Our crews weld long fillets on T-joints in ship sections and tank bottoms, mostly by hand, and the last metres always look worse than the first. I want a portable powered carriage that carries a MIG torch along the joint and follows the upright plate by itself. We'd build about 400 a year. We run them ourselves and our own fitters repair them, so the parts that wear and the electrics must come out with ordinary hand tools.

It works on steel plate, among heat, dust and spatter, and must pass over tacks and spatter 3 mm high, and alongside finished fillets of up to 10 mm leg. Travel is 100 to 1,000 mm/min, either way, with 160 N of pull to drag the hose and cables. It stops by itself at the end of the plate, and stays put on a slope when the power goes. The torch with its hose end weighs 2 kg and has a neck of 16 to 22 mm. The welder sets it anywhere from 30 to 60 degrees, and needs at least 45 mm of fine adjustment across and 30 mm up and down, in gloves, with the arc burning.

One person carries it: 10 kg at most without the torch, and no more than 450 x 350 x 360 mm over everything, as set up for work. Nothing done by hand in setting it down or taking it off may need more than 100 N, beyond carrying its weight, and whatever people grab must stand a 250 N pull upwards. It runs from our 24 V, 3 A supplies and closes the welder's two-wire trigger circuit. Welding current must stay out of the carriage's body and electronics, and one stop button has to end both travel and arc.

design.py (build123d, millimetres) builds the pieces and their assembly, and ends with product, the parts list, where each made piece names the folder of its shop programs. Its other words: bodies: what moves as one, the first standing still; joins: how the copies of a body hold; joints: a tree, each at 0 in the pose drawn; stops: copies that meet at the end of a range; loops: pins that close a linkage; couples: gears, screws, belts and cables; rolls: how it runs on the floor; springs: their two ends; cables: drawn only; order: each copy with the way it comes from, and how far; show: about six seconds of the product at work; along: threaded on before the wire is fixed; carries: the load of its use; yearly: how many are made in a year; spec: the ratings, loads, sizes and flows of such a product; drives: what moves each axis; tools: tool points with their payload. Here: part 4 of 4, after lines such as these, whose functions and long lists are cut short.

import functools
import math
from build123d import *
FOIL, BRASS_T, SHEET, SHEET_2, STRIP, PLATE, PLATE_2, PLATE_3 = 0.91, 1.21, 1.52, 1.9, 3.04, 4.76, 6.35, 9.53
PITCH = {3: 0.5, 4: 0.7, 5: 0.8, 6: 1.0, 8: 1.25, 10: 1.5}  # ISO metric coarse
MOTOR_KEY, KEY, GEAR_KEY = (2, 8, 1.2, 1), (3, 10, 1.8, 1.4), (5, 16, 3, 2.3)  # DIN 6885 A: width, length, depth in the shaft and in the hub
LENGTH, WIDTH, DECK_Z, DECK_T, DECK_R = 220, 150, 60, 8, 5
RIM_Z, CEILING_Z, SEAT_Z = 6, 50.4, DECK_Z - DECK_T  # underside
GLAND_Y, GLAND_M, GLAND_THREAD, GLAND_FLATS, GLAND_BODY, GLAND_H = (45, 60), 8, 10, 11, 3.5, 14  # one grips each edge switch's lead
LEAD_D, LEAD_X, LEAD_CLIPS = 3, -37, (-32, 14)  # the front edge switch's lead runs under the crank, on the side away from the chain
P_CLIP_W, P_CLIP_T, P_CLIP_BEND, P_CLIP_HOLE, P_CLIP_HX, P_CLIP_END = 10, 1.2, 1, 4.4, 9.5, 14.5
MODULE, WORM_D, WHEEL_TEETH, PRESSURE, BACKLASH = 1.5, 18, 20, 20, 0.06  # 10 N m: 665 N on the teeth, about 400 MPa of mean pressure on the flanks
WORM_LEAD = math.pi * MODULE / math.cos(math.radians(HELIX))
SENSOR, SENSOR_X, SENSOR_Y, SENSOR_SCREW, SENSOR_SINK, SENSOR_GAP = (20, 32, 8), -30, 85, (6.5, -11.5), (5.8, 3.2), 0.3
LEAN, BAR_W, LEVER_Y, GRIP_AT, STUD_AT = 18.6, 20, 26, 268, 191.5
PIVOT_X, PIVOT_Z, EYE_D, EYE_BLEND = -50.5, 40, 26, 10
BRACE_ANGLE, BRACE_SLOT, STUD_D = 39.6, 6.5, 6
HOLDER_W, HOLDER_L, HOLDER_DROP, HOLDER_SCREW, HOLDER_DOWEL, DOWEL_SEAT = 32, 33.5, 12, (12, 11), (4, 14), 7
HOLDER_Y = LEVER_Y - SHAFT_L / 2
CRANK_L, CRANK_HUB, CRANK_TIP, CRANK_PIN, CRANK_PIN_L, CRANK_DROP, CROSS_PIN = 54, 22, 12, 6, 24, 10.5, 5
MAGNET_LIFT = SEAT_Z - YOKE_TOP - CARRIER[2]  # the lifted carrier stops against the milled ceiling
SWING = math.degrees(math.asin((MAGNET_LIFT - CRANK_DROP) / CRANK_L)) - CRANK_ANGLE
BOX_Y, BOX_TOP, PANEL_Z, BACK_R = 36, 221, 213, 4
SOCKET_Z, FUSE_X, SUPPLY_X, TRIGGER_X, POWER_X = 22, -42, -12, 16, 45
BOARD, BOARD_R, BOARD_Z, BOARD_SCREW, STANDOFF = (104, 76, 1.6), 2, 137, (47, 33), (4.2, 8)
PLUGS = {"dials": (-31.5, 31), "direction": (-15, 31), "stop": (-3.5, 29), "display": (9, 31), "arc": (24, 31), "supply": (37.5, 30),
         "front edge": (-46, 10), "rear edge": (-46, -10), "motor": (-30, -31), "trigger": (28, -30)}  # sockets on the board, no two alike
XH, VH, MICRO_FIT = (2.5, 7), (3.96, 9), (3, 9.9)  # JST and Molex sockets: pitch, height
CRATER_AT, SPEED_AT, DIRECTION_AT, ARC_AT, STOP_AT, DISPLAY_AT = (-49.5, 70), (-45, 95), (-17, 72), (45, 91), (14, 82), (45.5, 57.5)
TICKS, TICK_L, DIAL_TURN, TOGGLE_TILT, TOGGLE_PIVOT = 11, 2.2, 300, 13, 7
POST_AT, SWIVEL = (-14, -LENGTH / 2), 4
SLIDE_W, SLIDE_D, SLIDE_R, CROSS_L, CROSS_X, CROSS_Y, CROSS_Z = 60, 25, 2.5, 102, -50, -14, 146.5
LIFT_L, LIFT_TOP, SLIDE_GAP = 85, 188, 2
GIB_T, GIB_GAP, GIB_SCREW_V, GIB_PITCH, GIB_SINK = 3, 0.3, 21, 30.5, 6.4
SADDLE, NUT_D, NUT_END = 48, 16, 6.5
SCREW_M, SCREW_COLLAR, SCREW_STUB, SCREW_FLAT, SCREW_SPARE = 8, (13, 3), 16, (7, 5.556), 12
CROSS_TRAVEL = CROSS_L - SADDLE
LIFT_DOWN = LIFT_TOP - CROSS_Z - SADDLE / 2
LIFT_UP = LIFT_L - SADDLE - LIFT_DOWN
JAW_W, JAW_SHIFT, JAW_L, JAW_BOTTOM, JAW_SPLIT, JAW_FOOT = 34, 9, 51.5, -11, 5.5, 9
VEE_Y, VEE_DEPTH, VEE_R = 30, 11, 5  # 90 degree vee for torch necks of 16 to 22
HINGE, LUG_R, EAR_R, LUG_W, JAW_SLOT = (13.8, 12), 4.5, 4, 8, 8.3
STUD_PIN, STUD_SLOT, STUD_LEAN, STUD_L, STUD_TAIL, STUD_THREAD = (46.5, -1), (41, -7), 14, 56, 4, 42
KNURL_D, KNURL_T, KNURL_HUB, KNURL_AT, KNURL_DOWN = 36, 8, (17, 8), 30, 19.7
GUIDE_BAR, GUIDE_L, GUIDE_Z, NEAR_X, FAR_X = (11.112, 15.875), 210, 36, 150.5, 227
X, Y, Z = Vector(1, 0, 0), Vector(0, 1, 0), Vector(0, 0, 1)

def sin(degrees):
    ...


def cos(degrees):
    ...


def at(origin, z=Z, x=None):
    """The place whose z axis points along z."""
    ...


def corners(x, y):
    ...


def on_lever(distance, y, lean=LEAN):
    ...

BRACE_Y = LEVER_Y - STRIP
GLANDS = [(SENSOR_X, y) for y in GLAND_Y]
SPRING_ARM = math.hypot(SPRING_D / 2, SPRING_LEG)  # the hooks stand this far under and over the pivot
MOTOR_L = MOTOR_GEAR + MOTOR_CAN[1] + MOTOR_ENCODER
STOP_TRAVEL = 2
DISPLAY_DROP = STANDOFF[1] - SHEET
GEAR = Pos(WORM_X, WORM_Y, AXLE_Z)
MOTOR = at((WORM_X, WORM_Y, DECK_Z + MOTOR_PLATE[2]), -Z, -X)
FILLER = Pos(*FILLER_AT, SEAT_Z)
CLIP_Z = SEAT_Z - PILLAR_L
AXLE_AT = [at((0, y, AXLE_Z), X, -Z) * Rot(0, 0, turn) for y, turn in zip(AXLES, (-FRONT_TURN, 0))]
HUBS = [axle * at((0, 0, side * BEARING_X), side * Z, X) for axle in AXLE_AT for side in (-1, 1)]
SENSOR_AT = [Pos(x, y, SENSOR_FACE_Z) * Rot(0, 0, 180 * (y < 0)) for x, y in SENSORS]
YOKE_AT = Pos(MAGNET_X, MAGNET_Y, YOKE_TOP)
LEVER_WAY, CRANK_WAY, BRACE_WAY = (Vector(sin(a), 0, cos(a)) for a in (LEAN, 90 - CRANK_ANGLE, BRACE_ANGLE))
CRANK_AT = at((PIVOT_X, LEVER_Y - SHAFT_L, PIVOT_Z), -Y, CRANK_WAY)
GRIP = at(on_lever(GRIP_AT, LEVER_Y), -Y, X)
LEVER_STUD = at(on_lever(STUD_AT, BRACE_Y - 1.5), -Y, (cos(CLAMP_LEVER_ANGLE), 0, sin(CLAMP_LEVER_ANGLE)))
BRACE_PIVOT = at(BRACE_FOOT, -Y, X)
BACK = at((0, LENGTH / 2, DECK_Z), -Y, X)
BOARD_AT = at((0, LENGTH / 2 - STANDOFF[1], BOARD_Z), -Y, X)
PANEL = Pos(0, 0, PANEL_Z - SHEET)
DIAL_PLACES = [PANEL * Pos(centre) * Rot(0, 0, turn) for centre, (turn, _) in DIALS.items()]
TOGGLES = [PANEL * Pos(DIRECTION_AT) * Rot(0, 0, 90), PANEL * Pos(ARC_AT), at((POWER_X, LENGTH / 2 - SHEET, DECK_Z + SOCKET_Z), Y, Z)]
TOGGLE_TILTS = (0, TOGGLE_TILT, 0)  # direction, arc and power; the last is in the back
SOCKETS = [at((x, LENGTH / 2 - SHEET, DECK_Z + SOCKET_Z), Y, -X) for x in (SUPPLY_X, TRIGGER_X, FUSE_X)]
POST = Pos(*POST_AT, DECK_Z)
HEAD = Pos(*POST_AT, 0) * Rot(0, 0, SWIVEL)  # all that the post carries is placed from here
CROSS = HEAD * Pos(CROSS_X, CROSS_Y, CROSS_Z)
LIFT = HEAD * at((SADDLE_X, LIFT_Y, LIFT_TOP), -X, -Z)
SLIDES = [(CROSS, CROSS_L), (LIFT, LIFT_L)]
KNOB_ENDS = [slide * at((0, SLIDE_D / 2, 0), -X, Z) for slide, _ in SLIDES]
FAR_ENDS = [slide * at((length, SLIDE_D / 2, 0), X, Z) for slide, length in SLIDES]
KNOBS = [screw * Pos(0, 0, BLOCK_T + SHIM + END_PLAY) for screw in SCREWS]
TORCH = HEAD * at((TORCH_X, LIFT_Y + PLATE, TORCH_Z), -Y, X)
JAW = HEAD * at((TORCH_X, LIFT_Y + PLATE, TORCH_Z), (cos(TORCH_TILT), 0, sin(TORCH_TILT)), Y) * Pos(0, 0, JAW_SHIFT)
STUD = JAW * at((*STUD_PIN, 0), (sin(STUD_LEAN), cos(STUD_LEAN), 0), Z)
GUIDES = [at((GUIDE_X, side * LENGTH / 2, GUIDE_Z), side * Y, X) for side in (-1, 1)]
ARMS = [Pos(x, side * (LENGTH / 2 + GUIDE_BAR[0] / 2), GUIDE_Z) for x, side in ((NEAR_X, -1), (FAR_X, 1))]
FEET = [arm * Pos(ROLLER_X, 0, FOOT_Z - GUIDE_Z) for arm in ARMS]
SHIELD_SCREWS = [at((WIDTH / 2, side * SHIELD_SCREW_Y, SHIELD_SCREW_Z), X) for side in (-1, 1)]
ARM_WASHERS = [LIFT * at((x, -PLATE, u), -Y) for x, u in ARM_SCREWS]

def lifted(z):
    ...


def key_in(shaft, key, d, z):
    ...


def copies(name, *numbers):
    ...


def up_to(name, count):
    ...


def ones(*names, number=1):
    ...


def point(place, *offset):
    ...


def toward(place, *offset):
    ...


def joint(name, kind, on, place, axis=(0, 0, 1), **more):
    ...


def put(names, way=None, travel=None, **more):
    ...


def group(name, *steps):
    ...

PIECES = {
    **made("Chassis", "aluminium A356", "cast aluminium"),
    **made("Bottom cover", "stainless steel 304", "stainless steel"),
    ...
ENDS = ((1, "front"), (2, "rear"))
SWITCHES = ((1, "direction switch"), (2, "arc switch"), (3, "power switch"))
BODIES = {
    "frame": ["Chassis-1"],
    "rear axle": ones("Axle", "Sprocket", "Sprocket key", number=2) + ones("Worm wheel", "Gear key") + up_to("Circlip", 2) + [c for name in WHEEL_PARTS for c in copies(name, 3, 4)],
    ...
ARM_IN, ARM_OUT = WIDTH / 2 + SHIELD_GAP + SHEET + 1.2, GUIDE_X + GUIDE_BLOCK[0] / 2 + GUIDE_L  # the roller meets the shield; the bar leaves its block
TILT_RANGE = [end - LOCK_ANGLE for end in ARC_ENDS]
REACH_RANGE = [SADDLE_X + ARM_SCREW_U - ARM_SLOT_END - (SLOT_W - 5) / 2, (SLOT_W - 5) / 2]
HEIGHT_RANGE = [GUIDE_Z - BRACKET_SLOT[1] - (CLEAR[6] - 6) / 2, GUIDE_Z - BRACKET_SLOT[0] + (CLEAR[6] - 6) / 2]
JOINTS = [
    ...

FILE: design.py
    joint("handle", "hinge", "frame", Pos(PIVOT_X, HOLDER_Y, PIVOT_Z), -Y, range=[0, SWING], after={"clamp lever": 90}, holds_by=["Lever washer-1", "Brace-1"]),
    joint("clamp lever", "screw", "handle", LEVER_STUD, pitch=PITCH[STUD_D], range=[0, 10 * 360], comes_out=True),
    joint("brace", "hinge", "frame", BRACE_PIVOT),
    joint("magnet", "slide", "frame", YOKE_AT, range=[0, MAGNET_LIFT]),
    joint("swivel", "hinge", "frame", POST, range=[-281, 10 - SWIVEL], holds_by=["Post-1", "Post sleeve-1"]),
    joint("cross knob", "hinge", "swivel", KNOB_ENDS[0], range=[0, 360 * CROSS_TRAVEL / PITCH[SCREW_M]]),
    joint("cross slide", "slide", "swivel", CROSS * Pos(SADDLE / 2, GIB_SCREW_V, 0), X, range=[0, CROSS_TRAVEL]),
    joint("lift slide", "slide", "cross slide", LIFT * Pos(LIFT_TOP - CROSS_Z, GIB_SCREW_V, 0), -X, range=[-LIFT_DOWN, LIFT_UP]),
    joint("lift knob", "hinge", "lift slide", KNOB_ENDS[1], range=[-360 * LIFT_DOWN / PITCH[SCREW_M], 360 * LIFT_UP / PITCH[SCREW_M]]),
    joint("torch reach", "slide", "lift slide", TORCH, X, range=REACH_RANGE, holds_by=["Plate washer-1", "Torch plate-1"]),
    joint("torch tilt", "hinge", "torch reach", TORCH, range=TILT_RANGE, holds_by=["Tilt washer-2", "Torch plate-1"]),
    joint("swing stud", "hinge", "torch tilt", JAW * Pos(STUD_PIN), -Z, range=[-18, 90], after={"knurled nut": 1440, "swivel": -30}, holds_by="hand"),
    joint("knurled nut", "screw", "swing stud", STUD * lifted(KNURL_AT), pitch=PITCH[8], comes_out=True,
          range=[360 * (end - KNURL_AT) / PITCH[8] for end in (KNURL_DOWN, STUD_L + 1)]),
    joint("jaw", "hinge", "torch tilt", JAW * Pos(HINGE), range=[0, 70], after={"knurled nut": 1440, "swivel": -30, "swing stud": 90}, holds_by=["Knurled nut-1", "Moving jaw-1"]),
    *[j for (n, end), arm, foot, guide in zip(ENDS, ARMS, FEET, GUIDES) for j in (
        joint(f"{end} arm screw", "screw", "frame", guide, pitch=PITCH[6], range=[0, 10 * 360], comes_out=True),
        joint(f"{end} arm", "slide", "frame", arm, X, range=[ARM_IN - arm.position.X, ARM_OUT - arm.position.X], comes_out=True,
              after={f"{end} arm screw": 180}, holds_by=[f"Arm clamp screw-{n}", f"Guide bar-{n}"]),
        # A lowered roller runs below the wheels, along the edge of a plate
        joint(f"{end} bracket", "slide", f"{end} arm", arm, range=HEIGHT_RANGE, lifted=True, holds_by=ones("Bracket washer", "Roller bracket", number=n)),
        joint(f"{end} roller", "hinge", f"{end} bracket", foot))],
    *[joint(name, "hinge", "frame", place, range=[-DIAL_TURN / 2, DIAL_TURN / 2], holds_by=[f"Potentiometer-{n}", f"Potentiometer shaft-{n}"])
      for n, name, place in zip((1, 2), ("crater dial", "speed dial"), DIAL_PLACES)],
    *[joint(name, "hinge", "frame", place * lifted(TOGGLE_PIVOT), Y, range=[-TOGGLE_TILT - tilt, TOGGLE_TILT - tilt], holds_by=[f"Toggle switch-{n}", f"Toggle lever-{n}"])
      for (n, name), place, tilt in zip(SWITCHES, TOGGLES, TOGGLE_TILTS)],
    joint("stop button", "slide", "frame", PANEL * Pos(STOP_AT), -Z, range=[0, STOP_TRAVEL], holds_by=["Stop switch-1", "Stop button-1"]),
]


def axis_of(place, way=1):
    return toward(place, 0, 0, way)


def stack(place, travel, *names):
    """One after the other, along the z axis of the place."""
    return [put(name, axis_of(place), travel) for name in names]


ABOVE, BELOW, LEFT, RIGHT, FRONT, REAR = (0, 0, 1), (0, 0, -1), (-1, 0, 0), (1, 0, 0), (0, -1, 0), (0, 1, 0)
ORDER = [
    put("Chassis-1"),
    group("rear axle", put("Axle-2"), put("Gear key-1", BELOW, 15), put("Circlip-1", LEFT, 75), put("Worm wheel-1", RIGHT, 85), put("Circlip-2", RIGHT, 70)),
    group("worm", put("Worm-1"), put(ones("Upper worm bearing", "Upper worm bearing inner ring"), ABOVE, 30), put("Circlip-3", ABOVE, 20)),
    group("gearbox cover", put("Gearbox cover-1"), put("Cover O-ring-1", RIGHT, 10), put("Axle seal-1", LEFT, 10)),
    group("worm gear", put("Gearbox-1"), put(ones("Lower worm bearing", "Lower worm bearing needles"), ABOVE, 50), put("@rear axle", LEFT, 95),
          put("@gearbox cover", LEFT, 70), put(up_to("Gearbox cover screw", 4), LEFT, 15), put("Axle seal-2", RIGHT, 60),
          put("@worm", ABOVE, 50, lead=WORM_LEAD, at=point(GEAR)), put("Sprocket key-2", BELOW, 15), put("Sprocket-2", RIGHT, 50)),
    put("@worm gear", BELOW, 70), put(up_to("Gearbox screw", 4), ABOVE, 25),
    group("upright", put("Upright-1"), put("Rock shaft-1", REAR, 60)),
    group("crank", put("Crank-1"), put("Crank pin-1", FRONT, 20)),
    group("rock shaft", put("Lever holder-1"), put("Shaft bush-1", FRONT, 15), put("Shaft bush-2", REAR, 15), put("@upright", REAR, 55),
          put("@crank", FRONT, 15), put("Cross pin-1", toward(CRANK_AT, *FRONT), 30)),
    put("@rock shaft", BELOW, GRIP_AT + DECK_Z, turn={"at": [PIVOT_X + HOLDER_W / 2, HOLDER_Y, SEAT_Z], "axis": list(FRONT), "angle": LEAN}),  # upright first, through its slot
    put(up_to("Holder dowel", 2), ABOVE, 20), put(up_to("Holder screw", 4), ABOVE, 25), put("Lever stud-1", FRONT, 15),
    group("magnet", put("Magnet carrier-1"), put(up_to("Carrier bush", 2), ABOVE, 15), put("Magnet yoke-1", BELOW, 10),
          put(up_to("Carrier screw", 2), ABOVE, 20), put(copies("Magnet", 1, 2, 4), BELOW, 10), put("Magnet-3", BELOW, 10)),
    *[group(f"magnet post {n}", put(f"Magnet post-{n}"), put(f"Magnet buffer-{n}", ABOVE, 50)) for n in (1, 2)],
    put("@magnet", path=[[14, 0, 0], [0, 0, -40]]), put("@magnet post 1", BELOW, 55), put("@magnet post 2", BELOW, 55), put(up_to("Magnet post screw", 2), ABOVE, 20),
    group("front axle", put("Axle-1"), put("Sprocket key-1", axis_of(key_in(AXLE_AT[0], KEY, 0, 0)), 15), put("Sprocket-1", RIGHT, 50),
          put(ones("Axle bearing", "Axle bearing inner ring", number=2), RIGHT, 40)),
    put("@front axle", RIGHT, 150), *[put(ones("Axle bearing", "Axle bearing inner ring", number=n), axis_of(HUBS[n - 1]), 40) for n in (1, 3, 4)],
    *[step for n, hub in enumerate(HUBS, 1) for step in (
        put(f"Wheel key-{n}", toward(hub, *RIGHT), 20), group(f"wheel {n}", put(f"Wheel hub-{n}"), put(f"Tyre-{n}", axis_of(hub), 25)),
        *stack(hub, 30, f"Bearing retainer-{n}", copies("Retainer screw", 2 * n - 1, 2 * n), f"@wheel {n}", f"Wheel spring washer-{n}", f"Wheel nut-{n}"))],
    put("Shoe screw-1", ABOVE, 30), put("Chain shoe-1", BELOW, 45), put("Chain-1", in_place="opened"), put("Shoe nut-1", ABOVE, 25),
    put(up_to("Sensor tab", 2), BELOW, 20), put(up_to("Tab screw", 4), BELOW, 25), put(up_to("Edge switch", 2), BELOW, 20), put(up_to("Edge switch screw", 4), BELOW, 20),
    put(up_to("Cable gland", 2), ABOVE, 15), put(up_to("Clip pillar", 2), BELOW, 60), put(up_to("Cable clip", 2), BELOW, 25), put(up_to("Cable clip screw", 2), BELOW, 25),
    put("Bottom cover-1", BELOW, 10), put(up_to("Bottom screw", 6), BELOW, 10),
    *stack(FILLER, 20, "Filler ring-1", "Breather plug-1"),  # the grease goes in once the carriage stands on its wheels
    *stack(SHIELD_SCREWS[0], 15, up_to("Shield spacer", 2), "Heat shield-1", up_to("Shield washer", 2), up_to("Shield screw", 2)),
    group("motor", put(ones("Gear motor", "Motor shaft")), put("Motor key-1", REAR, 15), *stack(MOTOR, 25, "Motor plate-1", up_to("Motor screw", 4))),
    put("@motor", ABOVE, 25), put(up_to("Motor plate screw", 2), ABOVE, 125),
    *[group(f"top rail {n}", put(f"Top rail-{n}"), put(copies("Box nut", 2 * n - 1, 2 * n), BELOW, 15)) for n in (1, 2)],
    group("box", put("Box-1"), put("Pivot nut-1", REAR, 10), put(copies("Box nut", *range(5, 11)), FRONT, 10), put(up_to("Foot rail", 2), BELOW, 20),
          put("@top rail 1", ABOVE, 30), put("@top rail 2", ABOVE, 30)),
    put("@box", ABOVE, 125), *[put(copies("Box screw", n, n + 1), path=[[0, 0, 15], [x, 0, 0], [0, 0, 160]]) for n, x in ((1, 5), (3, -5))],
    group("panel", put("Panel-1"), put(copies("Standoff", 5, 6), ABOVE, 12), put("Display-1", BELOW, 15), put(copies("Board screw", 5, 6), BELOW, 12),
          *[put(ones("Potentiometer", "Potentiometer shaft", number=n), BELOW, 20) for n in (1, 2)], put(ones("Toggle switch", "Toggle lever"), BELOW, 30),
          put(ones("Toggle switch", "Toggle lever", number=2), path=[[0, 0, -9], [-25 * sin(TOGGLE_TILT), 0, -25 * cos(TOGGLE_TILT)]]),
          put(up_to("Potentiometer nut", 2) + up_to("Toggle boot", 2), ABOVE, 30), put(ones("Crater dial", "Speed dial"), ABOVE, 20),
          put(ones("Stop switch", "Stop button"), ABOVE, 40), put("Stop switch nut-1", BELOW, 40)),
    put("@panel", ABOVE, 45), put(up_to("Panel screw", 4), ABOVE, 20),
    group("back", put("Box back-1"), put(up_to("Standoff", 4), REAR, 12), *stack(BACK, 20, "Main board-1", up_to("Board screw", 4)),
          put(ones("Supply socket", "Trigger socket"), FRONT, 20), put(up_to("Socket nut", 2), REAR, 15),
          put("Fuse holder-1", REAR, 40), put("Fuse holder nut-1", FRONT, 40),
          put(ones("Toggle switch", "Toggle lever", number=3), FRONT, 30), put("Toggle boot-3", REAR, 30)),
    put("@back", REAR, 40), put(up_to("Back screw", 6), REAR, 10),
    *stack(POST, 30, "Post clamp-1", up_to("Post clamp screw", 2), "Post sleeve-1"), put("Pinch screw-1", FRONT, 30),
    group("saddle", put("Saddle-1"), put("Slide nut-1", toward(HEAD, *FRONT), 15), put("Slide nut-2", toward(HEAD, *REAR), 15)),
    *[group(f"knob end {n}", put(f"End block-{n}"), put(f"Screw bush-{n}", axis_of(end, -1), 15), put(screw, axis_of(end, -1), 35),
            *stack(end, 20, f"Knob shim-{n}", ones("Star knob", "Knob cap", number=n)), put(f"Knob screw-{n}", toward(knob, *RIGHT), 25))
      for n, end, knob, screw in zip((1, 2), KNOB_ENDS, KNOBS, ones("Cross screw", "Lift screw"))],
    group("torch clamp", put("Fixed jaw-1"), put("Swing stud-1", axis_of(STUD), 30), put("Jaw pin-2", axis_of(JAW), 40),
          put("Moving jaw-1", toward(JAW, 0, 1, 0), 55), put("Jaw pin-1", axis_of(JAW), 40), put("Knurled nut-1", axis_of(STUD), 30)),
    group("head", put("Cross housing-1"), put("Post-1", BELOW, 10), put(up_to("Flange screw", 2), BELOW, 45),
          put("@saddle", axis_of(KNOB_ENDS[0]), 55), put("Lift housing-1", ABOVE, 75),
          *[step for n, (slide, length), gib_name in zip((1, 2), SLIDES, ones("Cross gib", "Lift gib")) for step in (
              put(gib_name, axis_of(KNOB_ENDS[n - 1]), length + 5), put(copies("Gib screw", 3 * n - 2, 3 * n - 1, 3 * n), axis_of(slide), 15),
              *stack(FAR_ENDS[n - 1], 12, f"End plate-{n}", copies("End plate screw", *range(4 * n - 3, 4 * n + 1))),
              *stack(KNOB_ENDS[n - 1], length, f"@knob end {n}", copies("End block screw", *range(4 * n - 3, 4 * n + 1))))],
          *stack(ARM_WASHERS[0], 20, "Torch plate-1", up_to("Plate washer", 4), up_to("Plate screw", 4), "@torch clamp"),
          *stack(TORCH, 20, up_to("Tilt washer", 2), up_to("Tilt spring washer", 2), up_to("Tilt screw", 2))),
    put("@head", ABOVE, 30),
    *stack(BRACE_PIVOT, 25, "Brace pivot-1", "Brace spring-1", "Brace-1", "Pivot washer-1", "Pivot screw-1", "Lever washer-1", "Clamp lever-1"),
    *stack(GRIP, 95, "Grip-1", "Grip cap-1", "Grip washer-1", "Grip screw-1"),
    *[step for n, guide in enumerate(GUIDES, 1) for step in (
        group(f"roller {n}", put(f"Roller-{n}"), put(f"Roller bush-{n}", ABOVE, 12), put(f"Roller pin-{n}", BELOW, 30), put(f"Roller shim-{n}", ABOVE, 20)),
        group(f"arm {n}", put(f"Guide bar-{n}"), *stack(at((0, 0, 0), X), 40, *ones("Roller bracket", "Roller hood", "Bracket washer", "Bracket screw", number=n)),
              put(f"@roller {n}", BELOW, 20), put(f"Dome nut-{n}", ABOVE, 50)),
        *stack(guide, 25, f"Guide block-{n}", copies("Guide block screw", *range(4 * n - 3, 4 * n + 1))),
        put(f"@arm {n}", RIGHT, GUIDE_L), put(f"Arm clamp screw-{n}", axis_of(guide), 20))],
]


def lead(d, colour, *stations):
    return {"d": d, "finish": f"{colour} rubber", "through": [["frame", list(spot), list(way)] for spot, way in stations]}


def plug(name, pin=0, row=0, kind=XH):
    """The mouth of a socket on the board, pin and row pitches from its middle."""
    pitch, height = kind
    return point(BOARD_AT, PLUGS[name][0] + pin * pitch, PLUGS[name][1] + row * pitch, BOARD[2] + height)


def shifted(spot, *by):
    return [a + b for a, b in zip(spot, by)]


SUPPLY_PINS = [point(SOCKETS[0], 3.8 * cos(a), 3.8 * sin(a), -12) for a in (30, 150)]  # plus and minus; the third pin only keys the plug
FUSE_TAGS = [point(SOCKETS[2], x, 0, -32) for x in (-4, 4)]
POWER_TAGS = [point(TOGGLES[2], x, -5.25, -28) for x in (0, -9.5)]
ARC_TAGS = [point(TOGGLES[1], x, y, -28) for x, y in ((-9.5, 5.25), (0, 5.25), (-9.5, -5.25), (0, -5.25))]
ARC_PINS, LEAD_Z = (-2, -1, 1, 2), CLIP_Z - P_CLIP_T - LEAD_D / 2
THROUGH_GLANDS = [[((x, y, z), ABOVE) for z in (DECK_Z - GLAND_THREAD, DECK_Z + GLAND_H)] for x, y in GLANDS]
SENSOR_TAILS = [point(sensor, 0, -SENSOR[1] / 2, SENSOR[2] / 2) for sensor in SENSOR_AT]
CABLES = [
    lead(2, "red", (SUPPLY_PINS[0], FRONT), ((-21, 74, 82), (-0.4, -1, 0)), ((-30, 67, 82), LEFT), (FUSE_TAGS[0], REAR)),
    lead(2, "red", (FUSE_TAGS[1], FRONT), ((-46, 67, 90), ABOVE), ((-36, 79, 98), (1, 1, 0)), ((0, 90, 96), (1, 0.1, 0)), ((27, 90, 96), (1, -0.4, 0)),
         ((35, 78, 95), (0.2, -1, -0.2)), ((40, 69, 88), (0.6, 0, -0.8)), (POWER_TAGS[0], REAR)),
    lead(2, "red", (POWER_TAGS[1], FRONT), ((46, 68, 81), ABOVE), ((41, 72, 135), ABOVE), ((36, 80, 161), (0, 0.6, 1)), (plug("supply", -0.5, kind=VH), REAR)),
    lead(2, "black", (SUPPLY_PINS[1], FRONT), ((0, 85, 90), (1, -0.2, 1)), ((28, 78, 122), (0.6, -0.1, 1)), ((40, 78, 155), ABOVE), (plug("supply", 0.5, kind=VH), REAR)),
    lead(4, "grey", (plug("motor"), FRONT), ((-31, 76, 124), ABOVE), ((-34, 52, 172), ABOVE), ((-14, 50, 198), RIGHT), (point(MOTOR, 0, 0, -MOTOR_L - 4.5), BELOW)),
    *[lead(1.3, "red" if pin > 0 else "blue", (mouth := plug("stop", pin, row, MICRO_FIT), FRONT), (shifted(mouth, 5, 5 * pin - 9, 7), (1, 0, 0.5)),
           (point(PANEL * Pos(STOP_AT), -8 * row, 6 * pin, -31), (0.5, 0.3, 1))) for pin, row in corners(0.5, 0.5)],  # the upper row goes to the nearer tags
    *[lead(1.2, "white" if pin < 0 else "blue", (mouth := plug("arc", pin), FRONT), (shifted(mouth, 6, -7, 2 - pin), (1, -0.2, 0.3)), (tag, (0.3, 0.3, 1)))
      for pin, tag in zip(ARC_PINS, ARC_TAGS)],
    *[lead(1.2, colour, (plug("direction", pin), FRONT), (shifted(tag := point(TOGGLES[0], -9.5 * pin, 5.25, -28), 0, 0, -7), ABOVE), (tag, ABOVE))
      for pin, colour in ((-1, "blue"), (0, "black"), (1, "white"))],
    *[lead(1.2, colour, (plug("dials", pin - 2), FRONT), (shifted(tag := point(DIAL_PLACES[0], 5 * pin, -17.5, -3.5), 0, -7, -12), ABOVE), (tag, REAR))
      for pin, colour in ((-1, "red"), (0, "yellow"), (1, "black"))],
    *[lead(1.2, colour, (mouth := plug("dials", pin + 2), FRONT), (shifted(mouth, 0, -6, 7), ABOVE),
           (shifted(tag := point(DIAL_PLACES[1], 5 * pin, -17.5, -3.5), 8, 0, -11), ABOVE), (tag, LEFT))
      for pin, colour in ((-1, "red"), (0, "yellow"), (1, "black"))],
    lead(3, "grey", (plug("display"), FRONT), ((30, 70, 172), (1, -0.3, 0.3)), (point(PANEL * Pos(DISPLAY_AT), 1, 10, -DISPLAY_DROP - 8.6), ABOVE)),
    *[lead(1.6, "white", (plug("trigger", 2 * pin, kind=VH), FRONT), ((TRIGGER_X + 7 + 8 * pin, 82, 96), (-0.6, 0, -1)), (point(SOCKETS[1], -7.6 * pin, 0, -12), REAR))
      for pin in (-0.5, 0.5)],
    lead(LEAD_D, "black", (SENSOR_TAILS[0], REAR), *[((LEAD_X, y + side * P_CLIP_W / 2, LEAD_Z), REAR) for y in LEAD_CLIPS for side in (-1, 1)],
         ((-32, 39, 27), (0.3, 1, 1)), *THROUGH_GLANDS[0], ((-41, 53, 122), (-0.2, 0.4, 1)), (plug("front edge", kind=MICRO_FIT), REAR)),
    lead(LEAD_D, "black", (SENSOR_TAILS[1], FRONT), ((SENSOR_X, 54, 24), ABOVE), *THROUGH_GLANDS[1], ((-41, 63, 110), (-0.4, 0.3, 1)),
         (plug("rear edge", kind=MICRO_FIT), REAR)),
]

LOCKED = [
    *[(f"Gib screw-{n}", "Cross housing-1" if n < 4 else "Lift housing-1") for n in range(1, 7)],
    *[(f"Wheel nut-{n}", f"Axle-{(n + 1) // 2}") for n in range(1, 5)],
    *[(f"{screw}-{n}", f"{seat}-{n}") for screw, seat in (("Knob screw", "Star knob"), ("Dome nut", "Roller pin"), ("Magnet post screw", "Magnet post")) for n in (1, 2)],
    ("Lever stud-1", "Upright-1"), ("Grip screw-1", "Upright-1"), ("Pivot screw-1", "Pivot nut-1"),
]

product = {
    "name": "Magnetic four-wheel fillet welding carriage",
    "yearly": 400,
    "pieces": PIECES,
    "bodies": BODIES,
    "joins": [
        *[[f"Tyre-{n}", f"Wheel hub-{n}", "overmould"] for n in range(1, 5)],
        *[[f"Magnet-{n}", "Magnet yoke-1", "glue"] for n in range(1, 5)],
        *[[f"{rail}-{n}", "Box-1", "weld"] for rail in ("Foot rail", "Top rail") for n in (1, 2)],
        ["Rock shaft-1", "Upright-1", "weld"],  # a TIG fillet of 3 round the head, in a jig
        *[[f"Box nut-{n}", f"Top rail-{(n + 1) // 2}" if n < 5 else "Box-1", "press"] for n in range(1, 11)],
        *[[f"Standoff-{n}", "Box back-1" if n < 5 else "Panel-1", "press"] for n in range(1, 7)],
        *[[f"{a}-{n}", f"{b}-{k}", "press"] for a, n, b, k in (
            ("Crank pin", 1, "Crank", 1), ("Cross pin", 1, "Crank", 1), ("Cross pin", 1, "Rock shaft", 1),
            ("Pivot nut", 1, "Box", 1), ("Axle seal", 1, "Gearbox cover", 1), ("Axle seal", 2, "Gearbox", 1),
            ("Jaw pin", 1, "Moving jaw", 1), ("Jaw pin", 2, "Fixed jaw", 1), ("Lower worm bearing", 1, "Gearbox", 1),
            ("Upper worm bearing inner ring", 1, "Worm", 1), ("Crater dial", 1, "Potentiometer shaft", 1), ("Speed dial", 1, "Potentiometer shaft", 2))],
        *[step for n in (1, 2) for step in ([f"Carrier bush-{n}", "Magnet carrier-1", "press"], [f"Shaft bush-{n}", "Lever holder-1", "press"],
                                            [f"Screw bush-{n}", f"End block-{n}", "press"], [f"Roller bush-{n}", f"Roller-{n}", "press"],
                                            [f"Knob cap-{n}", f"Star knob-{n}", "press"], [f"Holder dowel-{n}", "Chassis-1", "press"],
                                            [f"Circlip-{n}", "Axle-2", "snap"])],
        *[[screw, seat, "glue"] for screw, seat in LOCKED],  # thread-locking compound, which a key undoes
        ["Post sleeve-1", "Post clamp-1", "clamp"],
        ["Circlip-3", "Worm-1", "snap"],
    ],
    "joints": JOINTS,
    "stops": [
        {"joint": "handle", "at": SWING, "between": ["Magnet carrier-1", "Chassis-1"]},
        {"joint": "magnet", "at": 0, "between": ["Magnet yoke-1", "Magnet buffer-1"]},
        {"joint": "cross slide", "at": 0, "between": ["Saddle-1", "End block-1"]},
        {"joint": "cross slide", "at": CROSS_TRAVEL, "between": ["Saddle-1", "End plate-1"]},
        {"joint": "lift slide", "at": -LIFT_DOWN, "between": ["Saddle-1", "End block-2"]},
        {"joint": "lift slide", "at": LIFT_UP, "between": ["Saddle-1", "End plate-2"]},
        {"joint": "torch reach", "at": REACH_RANGE[0], "between": ["Plate screw-1", "Torch plate-1"]},
        {"joint": "torch reach", "at": REACH_RANGE[1], "between": ["Plate screw-2", "Torch plate-1"]},
        *[{"joint": f"{end} bracket", "at": z, "between": ones("Bracket screw", "Roller bracket", number=n)} for n, end in ENDS for z in HEIGHT_RANGE],
        *[{"joint": "torch tilt", "at": end, "between": ["Tilt screw-2", "Torch plate-1"]} for end in TILT_RANGE],
    ],

    "loops": [
        {"between": ["magnet", "handle"], "type": "slot", "at": point(CRANK_AT, CRANK_L, 0, PLATE_2 / 2), "axis": [0, 1, 0], "along": [1, 0, 0]},
        {"between": ["brace", "handle"], "type": "slot", "at": list(on_lever(STUD_AT, BRACE_Y)), "axis": [0, 1, 0], "along": list(BRACE_WAY)},
    ],
    "springs": [{"copy": "Brace spring-1", "from": ["frame", point(BRACE_PIVOT, 0, -SPRING_ARM, -SHEET / 2)],
                 "to": ["brace", point(BRACE_PIVOT, 0, SPRING_ARM, BOX_Y - LEVER_Y + STRIP / 2)]}],
    "couples": [
        {"follows": "worm", "drive": "rear axle", "ratio": WHEEL_TEETH, "between": ["Worm-1", "Worm wheel-1"]},
        {"follows": "front axle", "drive": "rear axle", "between": ["Sprocket-1", "Sprocket-2"], "belt": "Chain-1"},
        {"follows": "cross slide", "drive": "cross knob", "ratio": PITCH[SCREW_M] / 360, "between": ["Slide nut-1", "Cross screw-1"]},
        {"follows": "lift slide", "drive": "lift knob", "ratio": PITCH[SCREW_M] / 360, "between": ["Slide nut-2", "Lift screw-1"]},
    ],
    "rolls": {"along": [0, -1, 0], "wheels": [["rear axle", "Tyre-3", "Tyre-4"], ["front axle", "Tyre-1", "Tyre-2"]], "driven_by": "rear axle"},
    "drives": [{"joint": "rear axle", "by": ["Gear motor-1", "Motor shaft-1"], "rated": 10, "peak": 13, "speed": 42}],  # 1.3 N m at 1 A, 20:1, 40 %
    "tools": [{"on": "Fixed jaw-1", "at": point(JAW, VEE_Y, JAW_SPLIT, 0), "payload_kg": 2}],
    "order": ORDER,
    # Supply: 24 V, 3 A from an outside unit, by the supply socket, the 3.15 A fuse and the power switch to the board's supply plug.
    # The carriage has no earth core: its rollers touch the work, and stray welding current would burn one.
    # Drive rail: 24 V to the DRV8871 bridge (1.25 A limit). The stop button's first pole cuts the motor's lead; its second cuts the
    # trigger relay's coil and tells the controller. No capacitor lies behind either pole, so the button closes on no inrush.
    # Logic rail: 5 V, 0.5 A from an R-78E regulator, for the ATtiny1616, the encoder, the dials and the display.
    # Gear motor (1 A rated) and its encoder: bridge and two counter inputs, one six-core lead to the motor plug.
    # Edge switches: 24 V, 10 mA each, NPN inputs, three-core leads through the glands. Dials: analogue inputs, three wires each, in one plug.
    # Direction switch: two inputs, three wires. A run starts as it leaves the middle, never on power-up or as the stop button comes out.
    # Arc switch (weld, no weld): one pole in line with the relay's coil, one to an input; four wires. Off, the carriage runs dry.
    # Display: four-core lead. Torch trigger: the relay's dry contact alone, 6 mm from all other copper, two wires to the trigger socket.
    # No plug fits another's socket: stop Micro-Fit 2 x 2, edge switches Micro-Fit 1 x 3 and 1 x 4, supply VH 2, trigger VH 3,
    # direction XH 3, display XH 4, arc XH 5, motor XH 6, dials XH 7.
    # The controller's firmware, with the speed loop and the stop at a plate's edge, is left out
    "cables": CABLES,  # drawn by the shortest way; those to the panel and the back are 100 longer, so that these lift off
    "carries": [{"on": ["Fixed jaw-1"], "newtons": 20}],
    "show": [
        {"move": {"cross knob": 30 * 360, "lift knob": -8 * 360, "speed dial": 60}, "seconds": 1.3},
        {"move": {"torch tilt": 5, "direction switch": TOGGLE_TILT}, "seconds": 0.4},
        {"move": {"rear axle": 720}, "seconds": 3, "steady": True},
        {"move": {"direction switch": 0, "clamp lever": 90, "lift knob": 8 * 360}, "seconds": 0.7},
        {"move": {"handle": SWING}, "seconds": 0.8},
    ],
    "spec": {"grams": 8500, "volts": 24, "watts": 72,
             "work": [{"drive": "handle", "by": "arm", "out": "magnet", "travel": round(MAGNET_LIFT, 1), "newtons": 380}],
             "loads": [{"on": "Grip-1", "newtons": 250, "way": [0, 0, 1]}, {"joint": "rear axle", "newton_metres": 10}]},
}
